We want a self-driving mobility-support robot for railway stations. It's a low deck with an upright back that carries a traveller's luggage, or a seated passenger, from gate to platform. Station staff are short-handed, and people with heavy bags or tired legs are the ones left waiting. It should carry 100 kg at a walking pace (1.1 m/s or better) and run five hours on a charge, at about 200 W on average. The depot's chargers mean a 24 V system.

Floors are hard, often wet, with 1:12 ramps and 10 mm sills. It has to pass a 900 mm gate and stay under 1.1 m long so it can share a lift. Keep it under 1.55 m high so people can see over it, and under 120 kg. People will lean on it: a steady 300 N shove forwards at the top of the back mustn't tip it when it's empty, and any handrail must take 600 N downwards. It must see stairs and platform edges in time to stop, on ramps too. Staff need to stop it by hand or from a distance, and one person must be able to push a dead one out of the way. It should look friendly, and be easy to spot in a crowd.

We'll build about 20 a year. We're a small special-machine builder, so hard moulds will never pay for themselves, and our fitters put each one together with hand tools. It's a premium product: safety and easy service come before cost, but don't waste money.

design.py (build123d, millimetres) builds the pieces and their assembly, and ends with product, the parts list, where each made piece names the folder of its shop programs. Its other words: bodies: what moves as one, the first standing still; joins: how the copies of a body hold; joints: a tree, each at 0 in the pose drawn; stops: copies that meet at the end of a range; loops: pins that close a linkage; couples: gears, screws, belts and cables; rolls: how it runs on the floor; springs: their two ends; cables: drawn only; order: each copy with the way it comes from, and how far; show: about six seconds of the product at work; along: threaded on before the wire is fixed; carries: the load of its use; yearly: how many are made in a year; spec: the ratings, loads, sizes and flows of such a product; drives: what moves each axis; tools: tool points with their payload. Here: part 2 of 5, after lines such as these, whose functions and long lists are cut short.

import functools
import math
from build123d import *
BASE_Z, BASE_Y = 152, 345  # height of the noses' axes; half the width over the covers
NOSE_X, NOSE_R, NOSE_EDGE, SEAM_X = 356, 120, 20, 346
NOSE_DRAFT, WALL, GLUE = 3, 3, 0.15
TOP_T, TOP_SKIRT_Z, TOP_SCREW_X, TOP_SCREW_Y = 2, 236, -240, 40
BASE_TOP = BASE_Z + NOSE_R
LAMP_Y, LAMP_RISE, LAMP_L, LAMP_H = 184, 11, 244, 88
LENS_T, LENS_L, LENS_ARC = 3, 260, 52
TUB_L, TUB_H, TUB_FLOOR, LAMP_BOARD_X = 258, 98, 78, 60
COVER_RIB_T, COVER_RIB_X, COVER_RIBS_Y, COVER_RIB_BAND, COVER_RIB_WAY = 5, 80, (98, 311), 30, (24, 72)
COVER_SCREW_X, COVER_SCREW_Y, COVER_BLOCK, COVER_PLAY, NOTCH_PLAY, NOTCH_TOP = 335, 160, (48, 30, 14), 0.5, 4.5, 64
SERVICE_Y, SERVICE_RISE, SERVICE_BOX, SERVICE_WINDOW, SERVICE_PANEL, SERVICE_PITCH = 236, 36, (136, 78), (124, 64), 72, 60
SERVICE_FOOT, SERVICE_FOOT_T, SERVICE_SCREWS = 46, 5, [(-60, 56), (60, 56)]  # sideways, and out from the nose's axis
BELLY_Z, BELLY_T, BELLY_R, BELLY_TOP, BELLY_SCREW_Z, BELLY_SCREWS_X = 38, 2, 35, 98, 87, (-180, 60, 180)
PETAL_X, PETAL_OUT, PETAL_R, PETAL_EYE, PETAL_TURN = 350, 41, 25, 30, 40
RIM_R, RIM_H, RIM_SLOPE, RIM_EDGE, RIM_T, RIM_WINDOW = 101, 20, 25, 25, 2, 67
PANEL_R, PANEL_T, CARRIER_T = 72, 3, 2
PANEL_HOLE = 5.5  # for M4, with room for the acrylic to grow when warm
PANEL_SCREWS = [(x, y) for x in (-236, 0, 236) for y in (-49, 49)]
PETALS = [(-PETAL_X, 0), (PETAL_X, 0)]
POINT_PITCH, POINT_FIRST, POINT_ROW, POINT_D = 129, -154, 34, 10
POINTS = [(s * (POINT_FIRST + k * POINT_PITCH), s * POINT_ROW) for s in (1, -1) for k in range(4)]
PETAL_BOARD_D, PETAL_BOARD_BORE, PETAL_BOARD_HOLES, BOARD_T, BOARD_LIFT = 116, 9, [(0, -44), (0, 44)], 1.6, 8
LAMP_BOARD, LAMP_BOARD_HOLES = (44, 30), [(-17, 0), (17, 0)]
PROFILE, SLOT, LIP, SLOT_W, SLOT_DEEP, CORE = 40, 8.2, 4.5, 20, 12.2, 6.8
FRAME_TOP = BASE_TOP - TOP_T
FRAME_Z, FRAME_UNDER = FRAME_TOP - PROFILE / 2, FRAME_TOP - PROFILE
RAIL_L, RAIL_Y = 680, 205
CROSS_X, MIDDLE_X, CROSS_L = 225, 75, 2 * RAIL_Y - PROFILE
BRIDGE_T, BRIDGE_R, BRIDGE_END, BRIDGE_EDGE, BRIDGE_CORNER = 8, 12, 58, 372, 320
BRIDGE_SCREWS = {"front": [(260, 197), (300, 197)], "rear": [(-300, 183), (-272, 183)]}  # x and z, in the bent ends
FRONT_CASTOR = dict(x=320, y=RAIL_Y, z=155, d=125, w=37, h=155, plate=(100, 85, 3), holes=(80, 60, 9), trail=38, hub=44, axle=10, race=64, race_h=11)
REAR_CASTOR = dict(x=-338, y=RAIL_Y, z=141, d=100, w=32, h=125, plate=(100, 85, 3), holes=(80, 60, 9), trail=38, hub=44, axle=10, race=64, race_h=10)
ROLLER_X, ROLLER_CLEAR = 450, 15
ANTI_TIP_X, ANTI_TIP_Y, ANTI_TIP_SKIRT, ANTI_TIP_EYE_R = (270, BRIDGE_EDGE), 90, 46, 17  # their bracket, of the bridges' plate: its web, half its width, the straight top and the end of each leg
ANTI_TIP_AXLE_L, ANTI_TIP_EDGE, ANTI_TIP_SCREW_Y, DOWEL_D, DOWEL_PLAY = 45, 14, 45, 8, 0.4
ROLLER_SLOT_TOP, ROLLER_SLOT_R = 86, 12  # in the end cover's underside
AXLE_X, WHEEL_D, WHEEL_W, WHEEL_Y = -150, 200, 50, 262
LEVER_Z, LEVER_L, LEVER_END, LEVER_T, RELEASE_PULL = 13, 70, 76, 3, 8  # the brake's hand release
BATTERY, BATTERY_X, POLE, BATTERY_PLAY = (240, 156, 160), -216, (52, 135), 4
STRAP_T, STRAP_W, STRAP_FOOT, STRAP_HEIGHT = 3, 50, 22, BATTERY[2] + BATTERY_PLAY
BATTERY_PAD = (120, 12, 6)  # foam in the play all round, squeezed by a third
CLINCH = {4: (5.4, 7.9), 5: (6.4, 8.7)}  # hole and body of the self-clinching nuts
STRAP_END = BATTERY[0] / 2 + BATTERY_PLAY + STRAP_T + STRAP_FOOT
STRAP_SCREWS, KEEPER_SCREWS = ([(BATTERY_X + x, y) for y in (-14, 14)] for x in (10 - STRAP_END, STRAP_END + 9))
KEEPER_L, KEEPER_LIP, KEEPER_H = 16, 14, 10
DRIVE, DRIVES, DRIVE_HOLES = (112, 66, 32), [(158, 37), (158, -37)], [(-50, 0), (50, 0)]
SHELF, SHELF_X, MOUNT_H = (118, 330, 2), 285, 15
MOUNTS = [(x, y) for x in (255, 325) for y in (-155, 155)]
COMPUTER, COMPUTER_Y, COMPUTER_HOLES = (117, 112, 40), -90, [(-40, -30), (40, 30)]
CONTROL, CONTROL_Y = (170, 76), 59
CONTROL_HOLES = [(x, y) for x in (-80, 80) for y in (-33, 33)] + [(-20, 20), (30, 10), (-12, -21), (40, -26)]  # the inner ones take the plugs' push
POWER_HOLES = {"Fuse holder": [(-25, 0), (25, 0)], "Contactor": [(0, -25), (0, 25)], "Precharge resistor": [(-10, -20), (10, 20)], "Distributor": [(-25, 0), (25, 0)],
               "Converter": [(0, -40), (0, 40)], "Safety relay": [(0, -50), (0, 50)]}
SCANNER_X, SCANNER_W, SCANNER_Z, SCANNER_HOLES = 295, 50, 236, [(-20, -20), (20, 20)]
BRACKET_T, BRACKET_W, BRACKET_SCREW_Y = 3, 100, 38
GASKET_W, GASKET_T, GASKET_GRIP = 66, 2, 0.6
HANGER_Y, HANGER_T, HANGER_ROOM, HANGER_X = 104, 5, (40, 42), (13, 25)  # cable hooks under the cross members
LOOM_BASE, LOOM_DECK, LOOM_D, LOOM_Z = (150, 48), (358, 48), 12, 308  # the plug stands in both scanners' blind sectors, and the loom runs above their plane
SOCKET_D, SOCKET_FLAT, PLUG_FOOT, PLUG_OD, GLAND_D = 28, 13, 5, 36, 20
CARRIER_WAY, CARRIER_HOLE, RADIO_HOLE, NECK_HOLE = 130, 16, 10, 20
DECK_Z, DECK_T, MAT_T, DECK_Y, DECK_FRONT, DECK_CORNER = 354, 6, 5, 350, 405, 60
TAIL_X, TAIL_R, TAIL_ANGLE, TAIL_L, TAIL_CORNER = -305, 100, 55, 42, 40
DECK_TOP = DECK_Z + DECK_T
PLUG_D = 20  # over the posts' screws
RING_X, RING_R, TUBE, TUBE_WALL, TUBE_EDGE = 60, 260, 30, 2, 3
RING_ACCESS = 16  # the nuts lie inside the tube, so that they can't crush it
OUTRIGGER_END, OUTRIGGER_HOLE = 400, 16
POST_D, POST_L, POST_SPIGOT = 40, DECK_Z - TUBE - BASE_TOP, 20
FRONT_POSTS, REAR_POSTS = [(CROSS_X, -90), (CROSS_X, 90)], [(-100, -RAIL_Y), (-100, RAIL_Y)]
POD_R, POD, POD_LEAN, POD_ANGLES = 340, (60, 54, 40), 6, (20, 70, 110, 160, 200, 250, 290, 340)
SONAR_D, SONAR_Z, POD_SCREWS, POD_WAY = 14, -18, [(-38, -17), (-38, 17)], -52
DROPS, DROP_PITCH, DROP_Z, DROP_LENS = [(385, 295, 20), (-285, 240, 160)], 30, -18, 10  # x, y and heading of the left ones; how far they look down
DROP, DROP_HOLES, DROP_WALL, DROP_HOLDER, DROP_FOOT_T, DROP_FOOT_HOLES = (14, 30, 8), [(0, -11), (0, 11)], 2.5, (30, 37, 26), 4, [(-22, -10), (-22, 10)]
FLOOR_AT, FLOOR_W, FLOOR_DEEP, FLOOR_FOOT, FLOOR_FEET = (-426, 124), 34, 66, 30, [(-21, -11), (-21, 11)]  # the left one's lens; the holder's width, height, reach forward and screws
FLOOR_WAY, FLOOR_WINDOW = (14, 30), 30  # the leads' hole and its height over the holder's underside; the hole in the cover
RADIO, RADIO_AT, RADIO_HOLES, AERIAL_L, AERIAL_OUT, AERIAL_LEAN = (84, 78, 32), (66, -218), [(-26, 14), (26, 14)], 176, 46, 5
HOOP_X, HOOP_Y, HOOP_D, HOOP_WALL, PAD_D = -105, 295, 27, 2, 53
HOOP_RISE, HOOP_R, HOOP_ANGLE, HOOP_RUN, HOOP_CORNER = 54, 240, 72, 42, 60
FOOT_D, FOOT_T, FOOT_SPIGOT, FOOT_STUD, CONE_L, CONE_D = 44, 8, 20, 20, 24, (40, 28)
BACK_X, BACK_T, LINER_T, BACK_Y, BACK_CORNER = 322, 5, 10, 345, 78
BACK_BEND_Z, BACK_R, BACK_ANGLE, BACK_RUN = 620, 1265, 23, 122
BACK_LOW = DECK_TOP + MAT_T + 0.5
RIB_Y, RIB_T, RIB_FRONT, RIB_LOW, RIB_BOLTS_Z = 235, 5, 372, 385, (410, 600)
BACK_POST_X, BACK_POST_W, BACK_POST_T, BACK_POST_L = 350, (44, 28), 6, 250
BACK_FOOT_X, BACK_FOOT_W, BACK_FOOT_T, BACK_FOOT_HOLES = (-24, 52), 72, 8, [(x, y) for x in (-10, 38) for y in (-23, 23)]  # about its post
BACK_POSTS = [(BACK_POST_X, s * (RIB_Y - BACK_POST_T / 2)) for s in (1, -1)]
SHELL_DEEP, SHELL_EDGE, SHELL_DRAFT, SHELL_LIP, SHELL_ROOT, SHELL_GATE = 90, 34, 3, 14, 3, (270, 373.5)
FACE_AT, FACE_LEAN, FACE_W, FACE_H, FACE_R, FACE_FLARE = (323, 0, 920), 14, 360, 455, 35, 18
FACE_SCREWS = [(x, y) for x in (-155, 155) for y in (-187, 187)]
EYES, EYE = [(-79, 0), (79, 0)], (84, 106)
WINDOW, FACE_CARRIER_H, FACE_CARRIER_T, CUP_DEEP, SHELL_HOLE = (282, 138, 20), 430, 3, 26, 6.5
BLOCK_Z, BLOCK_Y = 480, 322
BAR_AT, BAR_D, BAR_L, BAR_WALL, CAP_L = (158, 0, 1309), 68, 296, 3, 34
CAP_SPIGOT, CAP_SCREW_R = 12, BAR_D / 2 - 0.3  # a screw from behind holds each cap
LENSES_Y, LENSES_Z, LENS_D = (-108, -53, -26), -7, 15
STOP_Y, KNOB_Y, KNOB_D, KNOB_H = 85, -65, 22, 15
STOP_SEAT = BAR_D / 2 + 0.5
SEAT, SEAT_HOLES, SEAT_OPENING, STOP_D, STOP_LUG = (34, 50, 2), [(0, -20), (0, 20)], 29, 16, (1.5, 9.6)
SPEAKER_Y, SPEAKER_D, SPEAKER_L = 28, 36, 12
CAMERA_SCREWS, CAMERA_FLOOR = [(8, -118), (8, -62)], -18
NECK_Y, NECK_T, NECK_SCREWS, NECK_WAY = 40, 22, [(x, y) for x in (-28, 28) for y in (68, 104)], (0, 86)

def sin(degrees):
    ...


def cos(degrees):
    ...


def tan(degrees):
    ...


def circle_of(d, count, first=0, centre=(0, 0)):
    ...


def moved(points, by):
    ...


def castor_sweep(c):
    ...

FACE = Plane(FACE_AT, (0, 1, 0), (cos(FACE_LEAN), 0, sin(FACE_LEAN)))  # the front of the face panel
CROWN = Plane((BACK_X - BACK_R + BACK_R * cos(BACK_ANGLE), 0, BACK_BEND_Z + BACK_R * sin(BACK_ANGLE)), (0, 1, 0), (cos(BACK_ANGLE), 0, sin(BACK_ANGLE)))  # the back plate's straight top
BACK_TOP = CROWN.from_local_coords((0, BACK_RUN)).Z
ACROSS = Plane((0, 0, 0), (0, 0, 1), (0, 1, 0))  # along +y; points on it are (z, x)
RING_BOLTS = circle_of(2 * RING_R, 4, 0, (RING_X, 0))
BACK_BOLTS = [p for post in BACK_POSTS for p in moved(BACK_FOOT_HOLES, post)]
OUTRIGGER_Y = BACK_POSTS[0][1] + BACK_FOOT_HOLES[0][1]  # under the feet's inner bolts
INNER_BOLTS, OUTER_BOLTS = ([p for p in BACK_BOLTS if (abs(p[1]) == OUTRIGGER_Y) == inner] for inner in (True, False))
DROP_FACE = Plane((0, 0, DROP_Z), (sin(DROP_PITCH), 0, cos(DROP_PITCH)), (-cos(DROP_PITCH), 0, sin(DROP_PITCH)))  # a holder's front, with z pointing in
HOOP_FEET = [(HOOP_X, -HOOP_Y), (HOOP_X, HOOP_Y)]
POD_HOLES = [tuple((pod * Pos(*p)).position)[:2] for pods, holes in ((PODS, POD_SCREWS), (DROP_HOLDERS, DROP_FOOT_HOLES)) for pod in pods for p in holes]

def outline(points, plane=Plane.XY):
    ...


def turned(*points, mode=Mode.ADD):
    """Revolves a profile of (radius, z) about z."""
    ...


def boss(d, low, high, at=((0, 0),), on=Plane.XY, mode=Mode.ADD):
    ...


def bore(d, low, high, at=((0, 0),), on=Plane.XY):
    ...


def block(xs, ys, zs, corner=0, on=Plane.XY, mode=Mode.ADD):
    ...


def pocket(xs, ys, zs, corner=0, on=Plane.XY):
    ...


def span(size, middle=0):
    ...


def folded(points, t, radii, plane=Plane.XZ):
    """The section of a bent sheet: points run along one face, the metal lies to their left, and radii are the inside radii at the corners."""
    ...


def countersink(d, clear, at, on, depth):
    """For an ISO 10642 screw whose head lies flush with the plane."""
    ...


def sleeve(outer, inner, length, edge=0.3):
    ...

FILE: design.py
def make_battery():
    length, width, height = BATTERY
    with BuildPart() as pack:
        block(span(length), span(width), (0, height))
        fillet(pack.edges(), 6)
        poles = [POLE, (-POLE[0], POLE[1])]
        boss(22, -length / 2 - 4, -length / 2, poles, Plane.YZ)
        boss(8, -length / 2 - 14, -length / 2, poles, Plane.YZ)
    return pack.part


def make_battery_strap():
    """Its front foot slides under the keeper, so two screws free it, and it draws the battery out with it."""
    leg, top = BATTERY[0] / 2 + BATTERY_PLAY, STRAP_HEIGHT
    with BuildPart() as strap:
        extrude(folded([(-STRAP_END, 0), (-leg, 0), (-leg, top), (leg, top), (leg, 0), (STRAP_END, 0)], STRAP_T, [STRAP_T] * 4), STRAP_W / 2, both=True)
        bore(5.5, 0, STRAP_T, moved(STRAP_SCREWS, (-BATTERY_X, 0)))
    return strap.part


def make_strap_keeper():
    first, gap = STRAP_END + 1, STRAP_T + 0.3
    lip, last = first - KEEPER_LIP, first + KEEPER_L
    with BuildPart() as keeper:
        extrude(outline([(first, 0), (last, 0), (last, KEEPER_H), (lip, KEEPER_H), (lip, gap + 2.5), (lip + 6, gap), (first, gap)], Plane.XZ), STRAP_W / 2, both=True)
        bore(5.5, 0, KEEPER_H, moved(KEEPER_SCREWS, (-BATTERY_X, 0)))
    return keeper.part


def make_battery_pad():
    length, width, t = BATTERY_PAD
    with BuildPart() as pad:
        block(span(length), span(width), (0, t))
    return pad.part


def make_cable_hanger():
    """A hook, open at one side, that hangs from a slot of the frame."""
    (wide, deep), wall = HANGER_ROOM, 4
    floor = -HANGER_T - deep
    with BuildPart() as hanger:
        block(HANGER_X, span(wide + 2 * wall), (floor - wall, 0))
        fillet(hanger.edges().filter_by(Axis.X).group_by(Axis.Z)[0], 2 * wall)
        pocket(span(wide), (floor, -HANGER_T), HANGER_X, wall, Plane.YZ)
        pocket(HANGER_X, (wide / 2 - wall, wide), (-HANGER_T - 10, -HANGER_T))
        block((-8, HANGER_X[0] + 4), span(24), (-HANGER_T, 0), 3)
        bore(5.5, -HANGER_T, 0)
    return hanger.part


def make_servo_drive():
    length, width, height = DRIVE
    with BuildPart() as drive:
        block(span(length), span(width), (0, 3), 3)
        block(span(length - 24), span(width), (3, height), 3)
        for y in (-22, 22):  # plug rows
            block(span(70), span(12, y), (height, height + 8))
        bore(4.5, 0, 3, DRIVE_HOLES)
    return drive.part


COMPUTER_SCREWS, CONTROL_SCREWS = moved(COMPUTER_HOLES, (SHELF_X, COMPUTER_Y)), [(SHELF_X - y, CONTROL_Y + x) for x, y in CONTROL_HOLES]


def make_shelf():
    with BuildPart() as shelf:
        block(span(SHELF[0], SHELF_X), span(SHELF[1]), (0, SHELF[2]), 8)
        bore(4.5, 0, SHELF[2], MOUNTS + COMPUTER_SCREWS)
        bore(4.2, 0, SHELF[2], CONTROL_SCREWS)
    return shelf.part


def make_rubber_mount():
    with BuildPart() as mount:
        boss(15, 0, MOUNT_H)
        boss(4, -10, 0)
        bore(4, MOUNT_H - 4.5, MOUNT_H)
    return mount.part


def make_computer():
    length, width, height = COMPUTER
    with BuildPart() as computer:
        block(span(length), span(width), (0, height), 6)
        with Locations((0, 0, height)), GridLocations(0, 10, 1, 10):
            Box(length, 5, 20, mode=Mode.SUBTRACT)  # cooling fins
        bore(4, 0, 8, COMPUTER_HOLES)
    return computer.part


def make_control_board():
    with BuildPart() as board:
        block(span(CONTROL[0]), span(CONTROL[1]), (0, BOARD_T), 3)
        bore(3.2, 0, BOARD_T, CONTROL_HOLES)
    return board.part


def make_contactor():
    with BuildPart() as contactor:
        block(span(42), span(60), (0, 3), 6)
        boss(40, 3, 52)
        boss(6, 52, 64, [(0, -10), (0, 10)])
        bore(4.5, 0, 3, POWER_HOLES["Contactor"])
    return contactor.part


def make_converter():
    with BuildPart() as converter:
        block(span(56), span(92), (0, 3), 5)
        block(span(56), span(68), (3, 30), 3)
        with Locations((0, 0, 30)), GridLocations(0, 8, 1, 7):
            Box(56, 4, 12, mode=Mode.SUBTRACT)
        bore(4.5, 0, 3, POWER_HOLES["Converter"])
    return converter.part


def make_fuse_holder():
    with BuildPart() as holder:
        block(span(60), span(44), (0, 3), 6)
        block(span(38), span(44), (3, 26), 4)
        boss(6, 26, 38, [(0, -14), (0, 14)])
        bore(4.5, 0, 3, POWER_HOLES["Fuse holder"])
    return holder.part


def make_distributor():
    with BuildPart() as distributor:
        block(span(60), span(44), (0, 3), 6)
        block(span(38), span(44), (3, 30), 4)
        boss(6, 30, 38, [(0, -14), (0, 14)])  # plus and minus in; the four outlets are in its front
        bore(4.5, 0, 3, POWER_HOLES["Distributor"])
    return distributor.part


def make_precharge_resistor():
    with BuildPart() as resistor:
        block(span(29), span(50), (0, 3), 2)
        block(span(12), span(50), (3, 16))
        boss(2.5, *span(70), [(9, 0)], ACROSS)
        bore(4.5, 0, 3, POWER_HOLES["Precharge resistor"])
    return resistor.part


def make_safety_relay():
    with BuildPart() as relay:
        block(span(70), span(112), (0, 3), 4)
        block(span(70), span(88), (3, 36), 3)
        for x in (-24, 24):  # plug rows
            block(span(12, x), span(80), (36, 44))
        bore(4.5, 0, 3, POWER_HOLES["Safety relay"])
    return relay.part


def make_scanner_bracket():
    face, under = CROSS_X + PROFILE / 2 - SCANNER_X, -BRACKET_T
    with BuildPart() as bracket:
        extrude(folded([(face, FRAME_TOP - 6 - SCANNER_Z), (face, under), (SCANNER_W / 2 + 3, under)], BRACKET_T, [BRACKET_T]), BRACKET_W / 2, both=True)
        bore(6.6, face, face + BRACKET_T, [(s * BRACKET_SCREW_Y, FRAME_Z - SCANNER_Z) for s in (-1, 1)], Plane.YZ)
        bore(3.4, under, 0, SCANNER_HOLES)
    return bracket.part


def make_scanner():
    with BuildPart() as scanner:
        block(span(SCANNER_W), span(SCANNER_W), (0, 38), 4)
        turned((0, 38), (24, 38), (21, 62), (22, 62), (22, 68), (20, 70), (0, 70))
        bore(3, 0, 7, SCANNER_HOLES)
    return scanner.part


def make_scanner_gasket():
    with BuildPart() as gasket:
        block(span(GASKET_W), span(GASKET_W), (0, GASKET_T), 10)
        pocket(span(SCANNER_W - GASKET_GRIP), span(SCANNER_W - GASKET_GRIP), (0, GASKET_T), 4)
    return gasket.part


# ---------------------------------------------------------------- base covers
def nose_section(less, start=0):
    """The end cover seen from the side, that far inside its skin."""
    r, centre = NOSE_R - less, NOSE_X - SEAM_X
    x, z = centre + r * sin(NOSE_DRAFT), r * cos(NOSE_DRAFT)
    mouth = z + (x - start) * tan(NOSE_DRAFT)
    with BuildSketch() as sketch:
        with BuildLine():
            Polyline((x, z), (start, mouth), (start, -mouth), (x, -z))
            ThreePointArc((x, -z), (centre + r, 0), (x, z))
        make_face()
    return sketch.sketch


def nose(less, start=0):
    with BuildPart() as body:
        with BuildSketch(Plane.XZ):
            add(nose_section(less, start))
        extrude(amount=BASE_Y + 10, both=True)
        with BuildSketch(Plane.YZ.offset(start)):
            Rectangle(2 * (BASE_Y - COVER_PLAY - less - start * tan(NOSE_DRAFT)), 3 * NOSE_R)
        extrude(amount=2 * NOSE_R, taper=NOSE_DRAFT, mode=Mode.INTERSECT)
        fillet([e for e in body.edges() if e.center().X > start + 1 and abs(e.center().Y) > LAMP_Y], NOSE_EDGE - less)
    return body.part


def lamp_windows():
    with BuildSketch(Plane.YZ) as sketch:
        with Locations((-LAMP_Y, LAMP_RISE), (LAMP_Y, LAMP_RISE)):
            SlotOverall(LAMP_L, LAMP_H)
    return sketch.sketch


def service_windows():
    with BuildSketch(Plane.YZ) as sketch:
        with Locations((-SERVICE_Y, SERVICE_RISE), (SERVICE_Y, SERVICE_RISE)):
            SlotOverall(*SERVICE_WINDOW)
    return sketch.sketch


def castor_notches(castor):
    """Their diameter and centres, in a cover's underside"""
    return 2 * (castor_sweep(castor) + NOTCH_PLAY), [(abs(castor["x"]) - SEAM_X, s * castor["y"]) for s in (-1, 1)]


def roller_slots():
    """Open to the rear, so that the end cover draws off past the anti-tip rollers"""
    inner, outer = ANTI_TIP_Y - ANTI_TIP_AXLE_L - NOTCH_PLAY, ANTI_TIP_Y + NOTCH_PLAY
    start, end = -2 * ROLLER_SLOT_R, ROLLER_X - SEAM_X
    with BuildSketch() as sketch:
        with Locations(*[((start + end) / 2, s * (inner + outer) / 2) for s in (-1, 1)]):
            RectangleRounded(end - start, outer - inner, ROLLER_SLOT_R)
    return sketch.sketch


def cover(windows, castor):
    """Formed over a raised tool, which sets the inside that ribs, blocks and lenses are glued to."""
    d, centres = castor_notches(castor)
    with BuildPart() as skin:
        add(nose(0))
        add(nose(WALL, -1), mode=Mode.SUBTRACT)
        extrude(windows, 2 * NOSE_R, dir=(1, 0, 0), mode=Mode.SUBTRACT)
        bore(d, -BASE_Z, NOTCH_TOP - BASE_Z, centres)
    return skin.part


def make_end_cover():
    with BuildPart() as skin:
        add(cover(lamp_windows(), FRONT_CASTOR))
        extrude(Pos(0, 0, -BASE_Z) * roller_slots(), ROLLER_SLOT_TOP, dir=(0, 0, 1), mode=Mode.SUBTRACT)
    return skin.part


def make_rear_cover():
    with BuildPart() as skin:
        add(cover(service_windows(), REAR_CASTOR))
        bore(FLOOR_WINDOW, -BASE_Z, REAR_CASTOR["z"] - FLOOR_DEEP - BASE_Z, [(-FLOOR_AT[0] - SEAM_X, s * FLOOR_AT[1]) for s in (-1, 1)])  # for the floor sensors
    return skin.part


def make_cover_rib():
    """Its fork straddles a bridge and bottoms on the edge, so that a knock or a foot on the cover goes straight into the frame. At the rear it is turned over."""
    low, high = span(BRIDGE_T + 0.4, FRONT_CASTOR["z"] + BRIDGE_T / 2 - BASE_Z)
    root = BRIDGE_EDGE - SEAM_X
    with BuildPart() as rib:
        extrude(nose_section(WALL + GLUE, 1), COVER_RIB_T, dir=(0, 0, 1))
        pocket((COVER_RIB_X, 2 * NOSE_R), span(3 * NOSE_R), (0, COVER_RIB_T))
        fork = [(0, low - 2.5), (6, low), (root, low), (root, high), (6, high), (0, high + 2.5)]
        extrude(outline(fork), COVER_RIB_T, dir=(0, 0, 1), mode=Mode.SUBTRACT)
        for s in (-1, 1):  # cable ways, open so that the cover draws off past the leads
            pocket((-COVER_RIB_X, COVER_RIB_X - COVER_RIB_BAND), [s * z for z in COVER_RIB_WAY], (0, COVER_RIB_T), 16)
    return rib.part


def make_cover_block():
    """Glued under the cover's top; its tongue reaches under the top cover, and takes a screw from above."""
    (length, width, height), top, screw = COVER_BLOCK, FRAME_TOP - BASE_Z, COVER_SCREW_X - SEAM_X
    tip = screw - 10
    with BuildPart() as piece:
        with BuildSketch(Plane.XZ):
            add(nose_section(WALL + GLUE, tip))
        extrude(amount=width / 2, both=True)
        tongue = [(tip, top - height), (tip + length, top - height), (tip + length, top), (tip + 3, top), (tip, top - 1.5)]
        extrude(outline(tongue, Plane.XZ), width, both=True, mode=Mode.INTERSECT)
        bore(6, top - 11, top, [(screw, 0)])
    return piece.part


LENS_R = NOSE_R - WALL - GLUE


def make_lamp_lens():
    with BuildPart() as lens:
        with BuildSketch(Plane.XZ.rotated((LENS_ARC / 2, 0, 0))):
            with Locations((0, LENS_R - LENS_T / 2)):
                Rectangle(LENS_L, LENS_T)
        revolve(axis=Axis((0, 0, 0), (-1, 0, 0)), revolution_arc=LENS_ARC)
    return lens.part


def tub(mouth_r):
    """A box behind a window of the end cover, its mouth curved about the nose's axis."""
    with BuildPart() as box:
        block(span(TUB_L), span(TUB_H), (TUB_FLOOR, NOSE_R), 12)
        boss(2 * mouth_r, *span(2 * TUB_L), on=Plane.YZ, mode=Mode.INTERSECT)
        pocket(span(TUB_L - 2 * WALL), span(TUB_H - 2 * WALL), (TUB_FLOOR + WALL, NOSE_R), 12 - WALL)
    return box.part


BOARD_BOSS, PILOT, PILOT_DEEP = 7, 2.3, 9  # for the 2.9 x 9.5 tapping screws of the lamp boards


def make_lamp_housing():
    """Its boards are screwed on from behind, and shine through a window each."""
    floor, screws = TUB_FLOOR + WALL, [(s * LAMP_BOARD_X, along) for s in (-1, 1) for along, _ in LAMP_BOARD_HOLES]
    with BuildPart() as housing:
        add(tub(LENS_R - LENS_T - GLUE))
        boss(7, floor, floor + BOARD_BOSS, screws)
        bore(PILOT, TUB_FLOOR, TUB_FLOOR + PILOT_DEEP, screws)
        for s in (-1, 1):
            pocket(span(24, s * LAMP_BOARD_X), span(26), (TUB_FLOOR, floor), 2)
        bore(10, TUB_FLOOR, floor)
    return housing.part


def make_service_pod():
    """Stands on a rear bridge behind a window of the rear cover, which so comes off without a lead."""
    (wide, high), back = SERVICE_BOX, SERVICE_PANEL - WALL
    low = SERVICE_RISE - high / 2
    with BuildPart() as pod:
        block(span(wide), span(high, SERVICE_RISE), (back, NOSE_R), WALL + 1)
        boss(2 * (NOSE_R - WALL - 1), *span(2 * wide), on=Plane.YZ, mode=Mode.INTERSECT)
        pocket(span(wide - 2 * WALL), span(high - 2 * WALL, SERVICE_RISE), (SERVICE_PANEL, NOSE_R), 1)
        block(span(wide), (low, low + SERVICE_FOOT_T), (SERVICE_FOOT, back))
        bore(5.5, low, low + SERVICE_FOOT_T, [(out, side) for side, out in SERVICE_SCREWS], ACROSS)
        bore(22.3, back, SERVICE_PANEL, [(x, SERVICE_RISE) for x in span(SERVICE_PITCH)])
    return pod.part


def make_isolator():
    with BuildPart() as switch:
        boss(44, -WALL - 34, -WALL)
        boss(22, -WALL, 10)
        block(span(20), span(6), (10, 28), 2)  # key
        boss(8, -WALL - 48, -WALL - 34, [(0, -12), (0, 12)])
    return switch.part


def panel_unit():
    with BuildPart() as unit:
        boss(29, 0, 5)
        chamfer(unit.edges().group_by(Axis.Z)[-1], 1)
        boss(22, -16, 0)
        boss(19, -34, -16)
    return unit.part


def make_reset_button():
    with BuildPart() as button:
        add(panel_unit())
        boss(20, 5, 9)
    return button.part


def make_charge_socket():
    with BuildPart() as socket:
        add(panel_unit())
        bore(17, -8, 5)
        boss(14, -8, 4)
        bore(2.5, -8, 4, circle_of(8, 3))  # the live contacts are sunk in
    return socket.part


def make_release_body():
    with BuildPart() as body:
        add(panel_unit())
        bore(12.1, -30, RELEASE_PULL - 26)
        bore(8.1, -34, 5)
    return body.part


def make_release_knob():
    with BuildPart() as knob:
        turned((0, -30), (6, -30), (6, -26), (4, -26), (4, 14), (13, 19), (13, 24), (11, 26), (0, 26))
    return knob.part


def make_lamp_board():
    with BuildPart() as board:
        block(span(LAMP_BOARD[0]), span(LAMP_BOARD[1]), (0, BOARD_T), 3)
        bore(3.2, 0, BOARD_T, LAMP_BOARD_HOLES)
    return board.part


TOP_SCREWS = [(x, s * y) for x, y in ((TOP_SCREW_X, RAIL_Y), (CROSS_X, TOP_SCREW_Y)) for s in (-1, 1)]
COVER_SCREWS = [(end * COVER_SCREW_X, end * s * COVER_SCREW_Y) for end in (1, -1) for s in (1, -1)]


def make_top_cover():
    skirt = TOP_SKIRT_Z - FRAME_TOP
    with BuildPart() as cover:
        section = [(BASE_Y, skirt), (BASE_Y, TOP_T), (-BASE_Y, TOP_T), (-BASE_Y, skirt)]
        extrude(folded(section, TOP_T, [NOSE_EDGE - TOP_T] * 2, Plane.YZ), SEAM_X - 0.5, both=True)
        bore(POST_SPIGOT + 0.5, 0, TOP_T, FRONT_POSTS + REAR_POSTS)
        bore(5.5, 0, TOP_T, TOP_SCREWS + COVER_SCREWS)
        with BuildSketch() as keyed:
            with Locations(LOOM_BASE):
                Circle(SOCKET_D / 2 + 0.15)
                with Locations((0, SOCKET_FLAT + 0.15)):
                    Rectangle(SOCKET_D, SOCKET_D, align=(Align.CENTER, Align.MIN), mode=Mode.SUBTRACT)
        extrude(keyed.sketch, TOP_T, mode=Mode.SUBTRACT)
        for x in (-SCANNER_X, SCANNER_X):
            pocket(span(SCANNER_W + 3, x), span(SCANNER_W + 3), (0, TOP_T), 5)
    return cover.part


def make_deck_socket():
    with BuildPart() as socket:
        boss(SOCKET_D, -22, PLUG_FOOT + 10)
        pocket(span(SOCKET_D), (SOCKET_FLAT, SOCKET_D), (-22, 0))
        boss(40, 0, 3)  # flange with its sealing ring
        bore(SOCKET_D - 5, 3, PLUG_FOOT + 10)
    return socket.part


def make_deck_plug():
    """Its coupling ring is drawn in one with the elbow"""
    outlet = LOOM_Z - BASE_TOP
    with BuildPart() as plug:
        boss(PLUG_OD, PLUG_FOOT, outlet + 10)
        fillet(plug.edges().group_by(Axis.Z)[-1], 3)
        boss(LOOM_D + 5, 0, PLUG_OD - 4, [(0, outlet)], Plane.YZ)
        bore(SOCKET_D, PLUG_FOOT, PLUG_FOOT + 10)
    return plug.part


def make_deck_gland():
    with BuildPart() as gland:
        hexagon(25, 0, 6.5)
        hexagon(25, 9, 20)
        turned((0, -15), (GLAND_D / 2, -15), (GLAND_D / 2, 20), (12, 20), (11, 24), (8, 27), (0, 27))
        bore(LOOM_D, -15, 27)
    return gland.part


def make_grommet(hole, panel):
    r, inside = hole / 2, hole * 0.38
    with BuildPart() as grommet:
        turned((inside, -3), (r - 0.5, -3), (r + 0.04 * hole, -0.5), (r + 0.04 * hole, 0), (r, 0), (r, panel), (r + 3, panel), (r + 3, panel + 2), (inside, panel + 2))
        fillet([e for e in grommet.edges().filter_by(GeomType.CIRCLE) if e.radius > r + 2], 0.8)
    return grommet.part


def make_belly_plate():
    top, end = BELLY_TOP - BELLY_Z, SEAM_X - 0.5
    with BuildPart() as plate:
        extrude(folded([(-BASE_Y, top), (-BASE_Y, 0), (BASE_Y, 0), (BASE_Y, top)], BELLY_T, [BELLY_R] * 2, Plane.YZ), end, both=True)
        for s in (-1, 1):
            pocket(span(WHEEL_D - 10, AXLE_X), span(WHEEL_W + 14, s * WHEEL_Y), (0, BELLY_T), 10)
            for c in (FRONT_CASTOR, REAR_CASTOR):  # the circle that each castor sweeps
                bore(2 * castor_sweep(c) + 1, 0, BELLY_T, [(c["x"], s * c["y"])])
        bore(CLINCH[4][0], -BASE_Y, BASE_Y, [(BELLY_SCREW_Z - BELLY_Z, x) for x in BELLY_SCREWS_X], ACROSS)
    return plate.part


# ---------------------------------------------------------------- side lights
BOARD_STANDOFFS = [p for at in PETALS for p in moved(PETAL_BOARD_HOLES, at)]


def make_side_carrier():
    with BuildPart() as carrier:
        with BuildSketch():
            SlotCenterToCenter(2 * PETAL_X, 2 * RIM_R)
        extrude(amount=CARRIER_T)
        bore(7.1, 0, CARRIER_T, PANEL_SCREWS + PETALS)
        bore(4.2, 0, CARRIER_T, BOARD_STANDOFFS)
        bore(6.6, 0, CARRIER_T, moved(BRIDGE_SCREWS["front"] + BRIDGE_SCREWS["rear"], (0, -BASE_Z)))
        bore(4.5, 0, CARRIER_T, [(x, BELLY_SCREW_Z - BASE_Z) for x in BELLY_SCREWS_X])
        bore(CARRIER_HOLE, 0, CARRIER_T, [(CARRIER_WAY, 0)])
    return carrier.part


def rim_body(less, start=0):
    with BuildPart() as body:
        with BuildSketch(Plane.XY.offset(start)):
            SlotCenterToCenter(2 * PETAL_X, 2 * (RIM_R - less / cos(RIM_SLOPE) - start * tan(RIM_SLOPE)))
        extrude(amount=RIM_H - less - start, taper=RIM_SLOPE)
        fillet(body.edges().group_by(Axis.Z)[-1], RIM_EDGE - less)
    return body.part


def make_side_rim():
    with BuildPart() as rim:
        add(rim_body(0))
        add(rim_body(RIM_T, -1), mode=Mode.SUBTRACT)
        with BuildSketch():
            SlotCenterToCenter(2 * PETAL_X, 2 * RIM_WINDOW)
        extrude(amount=RIM_H, mode=Mode.SUBTRACT)
    return rim.part

def petal_outline(gap=0):
    with BuildSketch() as sketch:
        Circle(PETAL_EYE + gap)
        with PolarLocations(PETAL_OUT, 4, PETAL_TURN):
            Circle(PETAL_R + gap)
        fillet([v for v in sketch.vertices() if abs(Vector(v).length - PETAL_EYE - gap) < 0.01 and abs(v.Y) > 0.01], 2.5 - gap)
    return sketch.sketch


def make_side_panel():
    with BuildPart() as panel:
        with BuildSketch():
            SlotCenterToCenter(2 * PETAL_X, 2 * PANEL_R)
            with Locations(*PETALS):
                add(petal_outline(GLUE), mode=Mode.SUBTRACT)
        extrude(amount=PANEL_T)
        bore(PANEL_HOLE, 0, PANEL_T, PANEL_SCREWS)
        bore(POINT_D + 1.5, 0, PANEL_T, POINTS)
    return panel.part


def make_petal_lens():
    with BuildPart() as lens:
        extrude(petal_outline(), PANEL_T)
        bore(PANEL_HOLE, 0, PANEL_T)
    return lens.part


def make_petal_board():
    with BuildPart() as board:
        boss(PETAL_BOARD_D, 0, BOARD_T)
        bore(PETAL_BOARD_BORE, 0, BOARD_T)
        bore(3.2, 0, BOARD_T, PETAL_BOARD_HOLES)
    return board.part


def make_light_point():
    with BuildPart() as pixel:
        boss(POINT_D, 0, RIM_H + PANEL_T + 2)
        fillet(pixel.edges().group_by(Axis.Z)[-1], 2.5)
        boss(14, 0, 10)
    return pixel.part


STRIP_R, STRIP_W = 85, 10


def make_rim_strip():
    with BuildPart() as strip:
        with BuildSketch():
            SlotCenterToCenter(2 * PETAL_X, 2 * STRIP_R + STRIP_W)
            SlotCenterToCenter(2 * PETAL_X, 2 * STRIP_R - STRIP_W, mode=Mode.SUBTRACT)
        extrude(amount=3)
        pocket(span(10), (-RIM_R, 0), (0, 3))  # between its two ends
    return strip.part


# ---------------------------------------------------------------- deck
def make_post():
    """Its foot clamps the top cover and closes the hole that locates it."""
    r, spigot, low = POST_D / 2, POST_SPIGOT / 2, 0.3 - TOP_T
    with BuildPart() as post:
        turned((4.5, low), (spigot - 0.5, low), (spigot, low + 0.5), (spigot, 0), (r - 1, 0), (r, 1), (r, POST_L - 1), (r - 1, POST_L), (4.5, POST_L))
    return post.part


def tube_section(plane):
    with BuildSketch(plane) as sketch:
        RectangleRounded(TUBE, TUBE, TUBE_EDGE)
        RectangleRounded(TUBE - 2 * TUBE_WALL, TUBE - 2 * TUBE_WALL, TUBE_EDGE - TUBE_WALL, mode=Mode.SUBTRACT)
    return sketch.sketch


RING_POSTS = moved(REAR_POSTS, (-RING_X, 0))


def make_deck_ring():
    with BuildPart() as ring:
        revolve(tube_section(Plane((RING_R, 0, 0), (1, 0, 0), (0, -1, 0))), Axis.Z)
        bore(9, *span(TUBE), RING_POSTS)
        bore(6.6, 0, TUBE, moved(RING_BOLTS, (-RING_X, 0)))
        bore(RING_ACCESS, -TUBE, 0, moved(RING_BOLTS, (-RING_X, 0)))
    return ring.part


BAR_ENDS = [math.sqrt((RING_R - TUBE / 2) ** 2 - (x - RING_X) ** 2) for x in span(TUBE, CROSS_X)]  # half its length, on its long and its short side


def make_deck_bar():
    long, short = BAR_ENDS
    with BuildPart() as bar:
        extrude(tube_section(Plane.XZ), long, both=True)
        extrude(outline([(-TUBE / 2, -long), (TUBE / 2, -short), (TUBE / 2, short), (-TUBE / 2, long)]), TUBE, both=True, mode=Mode.INTERSECT)
        bore(10, *span(TUBE), moved(FRONT_POSTS, (-CROSS_X, 0)))
    return bar.part


OUTRIGGER_MITRE = math.degrees(math.asin(OUTRIGGER_Y / (RING_R + TUBE / 2)))
OUTRIGGER_START = RING_X + (RING_R + TUBE / 2) * cos(OUTRIGGER_MITRE)


def make_outrigger():
    """Runs from the ring out under a foot of the back, so that the deck plate doesn't carry the back alone."""
    skew = TUBE / 2 * tan(OUTRIGGER_MITRE)
    with BuildPart() as tube:
        extrude(tube_section(Plane.YZ), OUTRIGGER_END, dir=(1, 0, 0))
        plan = [(OUTRIGGER_START + skew, -TUBE / 2), (OUTRIGGER_END, -TUBE / 2), (OUTRIGGER_END, TUBE / 2), (OUTRIGGER_START - skew, TUBE / 2)]
        extrude(outline(plan), TUBE, both=True, mode=Mode.INTERSECT)
        bore(OUTRIGGER_HOLE, *span(TUBE), [(x, 0) for x, y in INNER_BOLTS if y > 0])
    return tube.part


def make_outrigger_sleeve():
    """Welded through the tube and dressed flush, so that the bolt can't crush it."""
    return sleeve(OUTRIGGER_HOLE - 0.2, 9, TUBE, 0.5)


def deck_layer(low, t, inset=0):
    """A sheet that lies that far above the deck's underside and turns up with its tail."""
    r = TAIL_R + DECK_T - low
    corner, run = TAIL_X - r * tan(TAIL_ANGLE / 2), r * tan(TAIL_ANGLE / 2) + TAIL_L - inset
    with BuildPart() as layer:
        section = [(corner - run * cos(TAIL_ANGLE), low + run * sin(TAIL_ANGLE)), (corner, low), (DECK_FRONT - inset, low)]
        extrude(folded(section, t, [r - t]), DECK_Y - inset, both=True)
        corners = layer.edges().filter_by(lambda e: abs(e.length - t) < 0.01).sort_by(Axis.Z)
        fillet([e for e in corners if e.center().X > 0], DECK_CORNER - inset)
        fillet([e for e in layer.edges() if abs(e.length - t) < 0.01 and e.center().Z > corners[-1].center().Z - 0.01], TAIL_CORNER - inset)
    return layer.part


RADIO_SCREWS = moved(RADIO_HOLES, RADIO_AT)


def make_deck():
    top = Plane.XY.offset(DECK_T)
    with BuildPart() as deck:
        add(deck_layer(0, DECK_T))
        countersink(8, 9, FRONT_POSTS + REAR_POSTS, top, DECK_T)
        countersink(6, 6.6, RING_BOLTS, top, DECK_T)
        bore(FOOT_STUD + 0.3, 0, DECK_T, HOOP_FEET)
        bore(9, 0, DECK_T, BACK_BOLTS)
        bore(4, 0, DECK_T, POD_HOLES)
        bore(4.5, 0, DECK_T, RADIO_SCREWS)
        bore(RADIO_HOLE, 0, DECK_T, [RADIO_AT])
        bore(GLAND_D + 0.5, 0, DECK_T, [LOOM_DECK])
    return deck.part


def make_deck_mat():
    zs = DECK_T, DECK_T + MAT_T
    with BuildPart() as mat:
        add(deck_layer(DECK_T, MAT_T, 1))
        for x, y in BACK_POSTS:
            pocket((x + BACK_FOOT_X[0] - 1, 2 * DECK_FRONT), span(BACK_FOOT_W + 2, y), zs)
        bore(GLAND_D + 14, *zs, [LOOM_DECK])
        bore(PLUG_D, *zs, FRONT_POSTS + REAR_POSTS)
        bore(FOOT_D + 1, *zs, HOOP_FEET)
        bore(6, *zs, RADIO_SCREWS)
        bore(RADIO_HOLE + 4, *zs, [RADIO_AT])
    return mat.part


def make_mat_plug():
    with BuildPart() as plug:
        boss(PLUG_D + 0.4, 0, MAT_T)
    return plug.part


def make_sonar_pod():
    deep, wide, high = POD
    with BuildPart() as pod:
        extrude(outline([(-deep, 0), (-POD_LEAN, 0), (0, -high), (-deep, -high)], Plane.XZ), wide / 2, both=True)
        fillet([e for e in pod.edges() if e.center().Z < -1], 1.5)
        pocket((2.5 - deep, -POD_LEAN - 6), span(wide - 5), (2.5 - high, 0), 2)
        boss(12, 2 - high, 0, POD_SCREWS)
        bore(8, -high, -5, POD_SCREWS)
        bore(4.5, -5, 0, POD_SCREWS)
        bore(SONAR_D + 0.2, -20, 0, [(0, SONAR_Z)], Plane.YZ)
        bore(7, *span(wide), [(SONAR_Z, POD_WAY)], ACROSS)
    return pod.part


def make_sonar():
    with BuildPart() as sonar:
        boss(SONAR_D, -26, 0)
        chamfer(sonar.edges().group_by(Axis.Z)[-1], 0.8)
        block(span(9), span(9), (POD_WAY + 4, -26))  # bus tap
    return sonar.part


def make_drop_holder():
    deep, wide, high = DROP_HOLDER
    top, chin = (-DROP_Z * tan(DROP_PITCH), 0), (-(high + DROP_Z) * tan(DROP_PITCH), -high)
    wall = DROP_WALL / cos(DROP_PITCH)
    with BuildPart() as holder:
        extrude(outline([(-deep, 0), top, chin, (chin[0] - 2 * wall, -high), (-deep, -2 * DROP_FOOT_T)], Plane.XZ), wide / 2, both=True)
        room = [(-deep, -DROP_FOOT_T), (top[0] - wall - DROP_FOOT_T * tan(DROP_PITCH), -DROP_FOOT_T), (chin[0] - wall, -high), (-deep, -high)]
        extrude(outline(room, Plane.XZ), wide / 2 - DROP_WALL, both=True, mode=Mode.SUBTRACT)
        bore(DROP_LENS + 0.5, 0, DROP_WALL, on=DROP_FACE)
        bore(3.4, 0, DROP_WALL, DROP_HOLES, DROP_FACE)
        bore(4.5, -DROP_FOOT_T, 0, DROP_FOOT_HOLES)
    return holder.part


def make_drop_sensor():
    high, wide, deep = DROP
    with BuildPart() as sensor:
        block(span(high), span(wide), (0, deep), 3)
        boss(DROP_LENS, -DROP_WALL, 0)
        bore(3, 0, 6, DROP_HOLES)
    return sensor.part


def make_floor_holder():
    """Hangs from a rear bridge, so that the rear cover comes off without a lead."""
    web, low = -DROP[0] / 2 - 1, -FLOOR_DEEP
    front = web - DROP_FOOT_T
    with BuildPart() as holder:
        section = [(-FLOOR_FOOT, 0), (web, 0), (web, low + DROP_WALL), (-web, low + DROP_WALL), (-web, low), (front, low), (front, -DROP_FOOT_T), (-FLOOR_FOOT, -DROP_FOOT_T)]
        extrude(outline(section, Plane.XZ), FLOOR_W / 2, both=True)
        bore(DROP_LENS + 0.5, low, low + DROP_WALL)
        bore(3.4, low, low + DROP_WALL, DROP_HOLES)
        bore(4.5, -DROP_FOOT_T, 0, FLOOR_FEET)
        bore(FLOOR_WAY[0], front, web, [(0, low + FLOOR_WAY[1])], Plane.YZ)
    return holder.part


def make_radio():
    length, width, height = RADIO
    with BuildPart() as radio:
        block(span(length), span(width), (0, height), 8)
        fillet(radio.edges().group_by(Axis.Z)[-1], 3)
        boss(6, height, height + 1.5, [(26, 10)])  # pilot lamp
        bore(4, 0, 8, RADIO_HOLES)
        bore(6, -length / 2, 8 - length / 2, [(0, height / 2)], Plane.YZ)
    return radio.part


def make_aerial():
    with BuildPart() as aerial:
        boss(6, 0, 6, on=Plane.YZ)
        boss(11, -AERIAL_OUT - 6, 0, on=Plane.YZ)
        rod = Plane((-AERIAL_OUT, 0, 0), (0, 1, 0), (-sin(AERIAL_LEAN), 0, cos(AERIAL_LEAN)))
        with Locations(rod.location):
            Cone(5, 3, AERIAL_L, align=(Align.CENTER, Align.CENTER, Align.MIN))
        fillet(aerial.edges().sort_by(Axis.Z)[-1], 2)
    return aerial.part


# ---------------------------------------------------------------- hoop
def hoop_tube(outer, inner, start=0):
    with BuildPart() as tube:
        with BuildLine() as path:
            rise = Line((0, -HOOP_Y, start), (0, -HOOP_Y, HOOP_RISE))
            bow = TangentArc(rise @ 1, (HOOP_R * (cos(HOOP_ANGLE) - 1), -HOOP_Y, HOOP_RISE + HOOP_R * sin(HOOP_ANGLE)), tangent=rise % 1)
            run = Line(bow @ 1, bow @ 1 + (bow % 1) * HOOP_RUN)
            corner = TangentArc(run @ 1, run @ 1 + (run % 1 + Vector(0, 1, 0)) * HOOP_CORNER, tangent=run % 1)
            Line(corner @ 1, corner @ 1 + Vector(0, 2 * (HOOP_Y - HOOP_CORNER), 0))
            mirror([rise, bow, run, corner], Plane.XZ)
        with BuildSketch(Plane(rise @ 0)):
            Circle(outer / 2)
            Circle(inner / 2, mode=Mode.SUBTRACT)
        sweep(path=Wire(path.edges()))
    return tube.part


def make_hoop():
    return hoop_tube(HOOP_D, HOOP_D - 2 * HOOP_WALL)


def make_hoop_pad():
    return hoop_tube(PAD_D, HOOP_D + 0.2, 0.5)


FOOT_TAP = 24


def make_hoop_foot():
    stud, collar, spigot, low, top = FOOT_STUD / 2, FOOT_D / 2, HOOP_D / 2 - HOOP_WALL - 0.2, 0.5 - DECK_T, FOOT_T + FOOT_SPIGOT
    with BuildPart() as foot:
        turned((5, low), (stud - 0.5, low), (stud, low + 0.5), (stud, 0), (collar, 0), (collar, FOOT_T - 0.5), (collar - 0.5, FOOT_T), (spigot, FOOT_T), (spigot, top - 1), (spigot - 1, top),
               (4.25, top), (4.25, low + FOOT_TAP), (5, low + FOOT_TAP))
    return foot.part


def make_hoop_cone():
    top, low = CONE_D[0] / 2, CONE_D[1] / 2
    with BuildPart() as cone:
        turned((5.5, 0), (top, 0), (top, -12), (low, -CONE_L), (5.5, -CONE_L))
    return cone.part


# ---------------------------------------------------------------- back
def back_line(ahead, low, run=BACK_RUN):
    """Corners of a face that lies that far ahead of the back plate's front, from below to the top."""
    top = CROWN.from_local_coords((0, run, ahead))
    return [(BACK_X + ahead, low), (BACK_X + ahead, BACK_BEND_Z + (BACK_R + ahead) * tan(BACK_ANGLE / 2)), (top.X, top.Z)]


def back_layer(ahead, t):
    """A rolled sheet with the back's outline, whose front lies that far ahead of the plate's."""
    with BuildPart() as layer:
        extrude(folded(back_line(ahead, BACK_LOW), t, [BACK_R + ahead - t]), BACK_Y, both=True)
        corners = layer.edges().filter_by(lambda e: abs(e.length - t) < 0.01).group_by(Axis.Z)
        fillet(corners[0] + corners[-1], BACK_CORNER)
    return layer.part


def make_back_plate():
    rear = BACK_X - BACK_T
    with BuildPart() as plate:
        add(back_layer(0, BACK_T))
        countersink(5, 5.5, [(-BLOCK_Y, BLOCK_Z), (BLOCK_Y, BLOCK_Z)], Plane((rear, 0, 0), (0, -1, 0), (-1, 0, 0)), BACK_T)
        bore(5, -BACK_T, 0, NECK_SCREWS, CROWN)
        bore(NECK_HOLE, -BACK_T, 0, [NECK_WAY], CROWN)
    return plate.part


def make_back_liner():
    with BuildPart() as liner:
        add(back_layer(-BACK_T, LINER_T))
        pocket(span(2 * NECK_Y + 2), (52, 2 * BACK_RUN), (-BACK_T - LINER_T, 0), 4, CROWN)
        bore(14, 0, BACK_X, [(-BLOCK_Y, BLOCK_Z), (BLOCK_Y, BLOCK_Z)], Plane.YZ)  # for the shell's screws
    return liner.part


CARRIER_FRONT = -PANEL_T - WALL  # behind the face panel and the shell's floor


def make_back_rib():
    low, high = (FACE.from_local_coords((0, v, CARRIER_FRONT - FACE_CARRIER_T)) for v in span(FACE_CARRIER_H))
    arc_end = CROWN.origin.X, CROWN.origin.Z
    with BuildPart() as rib:
        with BuildSketch():
            with BuildLine():
                Polyline((BACK_X, BACK_BEND_Z), (BACK_X, RIB_LOW), (RIB_FRONT, RIB_LOW), (RIB_FRONT, BACK_BEND_Z), (low.X, low.Z), (high.X, high.Z), arc_end)
                RadiusArc((BACK_X, BACK_BEND_Z), arc_end, -BACK_R)
            make_face()
        extrude(amount=RIB_T, dir=(0, 0, 1))
        bore(22, 0, RIB_T, [((BACK_X + RIB_FRONT) / 2, z) for z in (475, 535)])
        bore(9, 0, RIB_T, [(BACK_POST_X, z) for z in RIB_BOLTS_Z])
    return rib.part


def make_back_post():
    """Steel, so that no aluminium weld carries the back's moment into the deck."""
    low, top = (w / 2 for w in BACK_POST_W)
    with BuildPart() as post:
        extrude(outline([(-low, 0), (low, 0), (top, BACK_POST_L), (-top, BACK_POST_L)]), BACK_POST_T, dir=(0, 0, 1))
        fillet(post.edges().filter_by(Axis.Z).group_by(Axis.Y)[-1], 8)
        bore(9, 0, BACK_POST_T, [(0, z - DECK_TOP - BACK_FOOT_T) for z in RIB_BOLTS_Z])
    return post.part


def make_back_foot():
    with BuildPart() as foot:
        block(BACK_FOOT_X, span(BACK_FOOT_W), (0, BACK_FOOT_T), 6)
        countersink(8, 9, BACK_FOOT_HOLES, Plane.XY.offset(BACK_FOOT_T), BACK_FOOT_T)
    return foot.part


def make_face_carrier():
    with BuildPart() as carrier:
        with BuildSketch():
            RectangleRounded(2 * (RIB_Y + RIB_T) + 10, FACE_CARRIER_H, 6)
            with Locations((0, -135), (0, 135)):
                RectangleRounded(260, 100, 20, mode=Mode.SUBTRACT)
            with Locations(*EYES):
                SlotOverall(EYE[1] + 9, EYE[0] + 9, rotation=90, mode=Mode.SUBTRACT)
        extrude(amount=-FACE_CARRIER_T)
        bore(CLINCH[4][0], -FACE_CARRIER_T, 0, FACE_SCREWS)
    return carrier.part


def behind(ahead):
    """All that lies behind a face so far ahead of the back plate."""
    line = back_line(ahead, 0, 3 * BACK_RUN)
    with BuildPart() as body:
        with BuildSketch(Plane.XZ) as sketch:
            with BuildLine():
                Polyline(*line, (0, line[-1][1]), (0, 0), close=True)
            make_face()
            fillet(sketch.vertices().sort_by_distance(line[1])[0], BACK_R + ahead)
        extrude(amount=2 * BACK_Y, both=True)
    return body.part


def shell_body(less):
    """The back's bolster with its face recess, that far inside its skin, and running on behind the plate."""
    start = CROWN.from_local_coords((0, BACK_RUN)).X - 20
    top, low, side = BACK_TOP - 0.5 - less, BACK_LOW + 2 + less - (BACK_X - start) * tan(SHELL_DRAFT), BACK_Y - 0.5 - less
    with BuildPart() as body:
        with BuildSketch(Plane.YZ.offset(start)):
            with Locations((0, (top + low) / 2)):
                RectangleRounded(2 * side, top - low, BACK_CORNER + 5 - less)
        extrude(amount=BACK_X + 2 * SHELL_DEEP - start, taper=SHELL_DRAFT)
        add(behind(SHELL_DEEP - less), mode=Mode.INTERSECT)
        rim = [e for e in body.edges() if min(v.X for v in e.vertices()) > start + 1 and (abs(e.center().Y) > 1 or not low + 50 < e.center().Z < top - 50)]
        fillet(rim, SHELL_EDGE - less)
        grow = SHELL_ROOT + less * (1 - sin(FACE_FLARE)) / cos(FACE_FLARE)
        with BuildSketch(FACE.offset(-PANEL_T - less)):
            RectangleRounded(FACE_W + 2 * grow, FACE_H + 2 * grow, FACE_R + grow)
        extrude(amount=SHELL_DEEP, taper=-FACE_FLARE, mode=Mode.SUBTRACT)
        near = [(e, FACE.to_local_coords(e.center())) for e in body.edges() if all(FACE.to_local_coords(Vector(v)).Z > 5 for v in e.vertices())]
        fillet([e for e, p in near if FACE_W / 2 - 40 < abs(p.X) < FACE_W / 2 + 35 or (abs(p.X) < 1 and FACE_H / 2 < abs(p.Y) < FACE_H / 2 + 25)], SHELL_LIP - less)
        fillet([e for e in body.edges() if all(abs(FACE.to_local_coords(Vector(v)).Z + PANEL_T + less) < 0.01 for v in e.vertices())], SHELL_ROOT + 1 + less)
    return body.part


def shell_solid(less):
    """The bolster on its flange."""
    with BuildPart() as body:
        add(shell_body(less))
        add(behind(WALL - less))
        fillet([e for e in body.edges(Select.NEW) if abs(e.center().Y) < BACK_Y + 1 and BACK_LOW - 10 < e.center().Z < BACK_TOP + 10], SHELL_ROOT + 1 + less)
    return body.part


def shell_outline():
    with BuildSketch(Plane.YZ) as sketch:
        with Locations((0, (BACK_LOW + BACK_TOP) / 2)):
            RectangleRounded(2 * BACK_Y, BACK_TOP - BACK_LOW, BACK_CORNER - 2)
    return sketch.sketch


def shell_window():
    with BuildSketch(Plane.YZ) as sketch:
        with Locations((0, FACE_AT[2] - 1)):
            RectangleRounded(*WINDOW)
    return sketch.sketch


def make_back_shell():
    with BuildPart() as shell:
        add(shell_solid(0))
        extrude(shell_outline(), 2 * BACK_X, dir=(1, 0, 0), mode=Mode.INTERSECT)
        add(shell_solid(WALL), mode=Mode.SUBTRACT)
        extrude(shell_window(), 2 * BACK_X, dir=(1, 0, 0), mode=Mode.SUBTRACT)
        pocket((0, SHELL_GATE[1]), span(2 * SHELL_GATE[0]), (0, BACK_LOW + 14))  # passes over the back's feet and posts
        bore(SHELL_HOLE, -10, 0, FACE_SCREWS, FACE)
    return shell.part


def make_shell_block():
    start = CROWN.from_local_coords((0, BACK_RUN)).X - 20
    wall = BACK_Y - 0.5 - WALL - GLUE - BLOCK_Y - (BACK_X - start) * tan(SHELL_DRAFT)
    with BuildPart() as piece:
        extrude(outline([(0, -10), (30, 2), (30, wall - 30 * tan(SHELL_DRAFT)), (0, wall)]), 20, both=True)
        boss(16, 0, 14, on=Plane.YZ)
        bore(6, 0, 11, on=Plane.YZ)
    return piece.part


def eye_outline(gap=0):
    """An oval of four arcs."""
    (wide, high), end = EYE, 34
    a, b = wide / 2, high / 2
    side = (a * a + b * b - 2 * b * end) / (2 * (a - end))
    centre, flank = Vector(0, b - end), Vector(a - side, 0)
    x, y, _ = centre + (centre - flank).normalized() * (end + gap)
    with BuildSketch() as sketch:
        with BuildLine():
            for s in (1, -1):
                ThreePointArc((s * x, -s * y), (s * (a + gap), 0), (s * x, s * y))
                ThreePointArc((s * x, s * y), (0, s * (b + gap)), (-s * x, s * y))
        make_face()
    return sketch.sketch


def make_face_panel():
    with BuildPart() as panel:
        with BuildSketch():
            RectangleRounded(FACE_W, FACE_H, FACE_R)
            with Locations(*EYES):
                add(eye_outline(GLUE), mode=Mode.SUBTRACT)
        extrude(amount=-PANEL_T)
        bore(PANEL_HOLE, -PANEL_T, 0, FACE_SCREWS)
    return panel.part


def make_eye_lens():
    with BuildPart() as lens:
        extrude(eye_outline(), PANEL_T, dir=(0, 0, -1))
    return lens.part


def make_eye_cup():
    wide, high = EYE
    with BuildPart() as cup:
        for grow, low, top, mode in ((20, 0, 2.5, Mode.ADD), (8, -CUP_DEEP, 0, Mode.ADD), (3, 3 - CUP_DEEP, 2.5, Mode.SUBTRACT)):
            with BuildSketch(Plane.XY.offset(low)):
                SlotOverall(high + grow, wide + grow, rotation=90)
            extrude(amount=top - low, mode=mode)
        boss(7, 3 - CUP_DEEP, 3 - CUP_DEEP + BOARD_BOSS, LAMP_BOARD_HOLES)
        bore(PILOT, 3 - CUP_DEEP + BOARD_BOSS - PILOT_DEEP, 0, LAMP_BOARD_HOLES)
        bore(8, -high, 0, [(-12, 0)], ACROSS)
    return cup.part


# ---------------------------------------------------------------- sensor bar
def make_sensor_bar():
    r = BAR_D / 2
    crown = Plane(CROWN.origin - Vector(BAR_AT), CROWN.x_dir, CROWN.z_dir)
    side = Plane(crown.origin, CROWN.y_dir, (0, 1, 0))  # x up along the back plate, y ahead of it
    axis, top, rear = side.to_local_coords(Vector()), BACK_RUN + 2, -BACK_T - NECK_T
    with BuildPart() as bar:
        boss(BAR_D, *span(BAR_L), on=ACROSS)
        neck = [(55, -BACK_T), (55, rear), (top + 6, rear), (axis.X - 6, axis.Y - 23), (axis.X - 16, axis.Y + 17), (top, 8), (top, -BACK_T)]
        extrude(outline(neck, side), NECK_Y, both=True)
        boss(KNOB_D, r - 4, r + KNOB_H, [(0, KNOB_Y)])
        fillet(bar.edges().group_by(Axis.Z)[-1], 6)
        bore(BAR_D - 2 * BAR_WALL, *span(BAR_L), on=ACROSS)
        seat, seat_screws = STOP_SEAT - SEAT[2], moved(SEAT_HOLES, (0, STOP_Y))
        block(span(SEAT[0]), span(SEAT[1], STOP_Y), (seat - 6, seat), 8)
        boss(7, seat - PILOT_DEEP - 1, seat, seat_screws)
        pocket(span(SEAT[0] + 0.4), span(SEAT[1] + 0.4, STOP_Y), (seat, BAR_D), 8)
        bore(SEAT_OPENING, 0, seat, [(0, STOP_Y)])
        bore(PILOT, seat - PILOT_DEEP, seat, seat_screws)
        boss(SPEAKER_D + 5, -r, SPEAKER_L + 2.5 - r, [(SPEAKER_Y, 0)], Plane.YZ)
        bore(SPEAKER_D + 2 * GLUE, -r, SPEAKER_L - r, [(SPEAKER_Y, 0)], Plane.YZ)
        bore(SPEAKER_D - 8, -r, 0, [(SPEAKER_Y, 0)], Plane.YZ)
        for x, y in CAMERA_SCREWS:
            block(span(20, x), span(16, y), (CAMERA_FLOOR - 9, CAMERA_FLOOR))
            boss(10, 1.5 - r + 1.5, CAMERA_FLOOR, [(x, y)])
        duct = [(73, -BACK_T), (73, rear + 4), (top + 5, rear + 4), (axis.X - 6, axis.Y - 15), (axis.X - 13, axis.Y + 6), (top + 4, -BACK_T)]
        extrude(outline(duct, side), 12, both=True, mode=Mode.SUBTRACT)
        bore(5.5, rear, 0, NECK_SCREWS, crown)
        bore(LENS_D, 24, r, [(y, LENSES_Z) for y in LENSES_Y], Plane.YZ)
        bore(3.4, -r, CAMERA_FLOOR, CAMERA_SCREWS)
        bore(6.5, -r, CAMERA_FLOOR - 6, CAMERA_SCREWS)
        bore(9.9, 4, KNOB_D, [(KNOB_Y, r + 7)], Plane.YZ)  # microphone
        bore(8, 0, r + 10, [(1, KNOB_Y)])
        cap_screws = [(y, 0) for y in span(BAR_L - CAP_SPIGOT)]
        bore(3.2, -r, 0, cap_screws, Plane.YZ)
        bore(6.5, -r, -CAP_SCREW_R, cap_screws, Plane.YZ)
    return bar.part


CAP_BOARD = 14


def make_bar_cap():
    r, spigot = BAR_D / 2 + 1, BAR_D / 2 - BAR_WALL - 0.2
    with BuildPart() as cap:
        boss(2 * r, 0, CAP_L - 2)
        fillet(cap.edges().group_by(Axis.Z)[-1], 7)
        turned((0, CAP_L - 2), (r - 8, CAP_L - 2), (r - 10, CAP_L), (0, CAP_L))
        turned((0, 0), (spigot, 0), (spigot, 1 - CAP_SPIGOT), (spigot - 1, -CAP_SPIGOT), (0, -CAP_SPIGOT))
        turned((0, -CAP_SPIGOT), (spigot - 2.5, -CAP_SPIGOT), (spigot - 2.5, 2), (r - 3, 6), (r - 3, CAP_L - 9), (r - 7.5, CAP_L - 4.5), (0, CAP_L - 4.5), mode=Mode.SUBTRACT)
        boss(7, CAP_BOARD, CAP_L - 4, LAMP_BOARD_HOLES)
        bore(PILOT, CAP_BOARD, CAP_BOARD + PILOT_DEEP, LAMP_BOARD_HOLES)
        boss(7, spigot - 8, spigot - 1, [(-CAP_SPIGOT / 2, 0)], ACROSS)
        bore(PILOT, spigot - 8, spigot, [(-CAP_SPIGOT / 2, 0)], ACROSS)
    return cap.part


def make_camera():
    with BuildPart() as camera:
        block((-4, 20), (-128, -14), (CAMERA_FLOOR, CAMERA_FLOOR + 22), 2)
        boss(LENS_D - 1, 20, 27, [(y, LENSES_Z) for y in LENSES_Y], Plane.YZ)
        bore(3, CAMERA_FLOOR, CAMERA_FLOOR + 6, CAMERA_SCREWS)
    return camera.part


def make_microphone():
    with BuildPart() as capsule:
        boss(9.7, 0, 6.7)
        fillet(capsule.edges().group_by(Axis.Z)[-1], 0.25)
    return capsule.part


def make_speaker():
    with BuildPart() as speaker:
        boss(SPEAKER_D, -SPEAKER_L, 0)
        bore(2.5, -2, 0, circle_of(24, 12) + circle_of(12, 6) + [(0, 0)])
    return speaker.part


def make_stop_seat():
    """The button is tightened and wired on it at the bench. Its hole is the standard 16.2 with the notch against turning."""
    with BuildPart() as seat:
        block(span(SEAT[0]), span(SEAT[1]), (-SEAT[2], 0), 8)
        bore(STOP_D + 0.2, -SEAT[2], 0)
        pocket((-STOP_LUG[1] - 0.2, 0), span(STOP_LUG[0] + 0.2), (-SEAT[2], 0))
        bore(3.2, -SEAT[2], 0, SEAT_HOLES)
    return seat.part


def make_stop_body():
    with BuildPart() as body:
        boss(20, 0, 5)
        fillet(body.edges().group_by(Axis.Z)[-1], 1.2)
        boss(STOP_D, -9.5, 0)
        block((-STOP_LUG[1], 0), span(STOP_LUG[0]), (0.2 - SEAT[2], 0))
        bore(13.4, 0.2, 5)
    return body.part
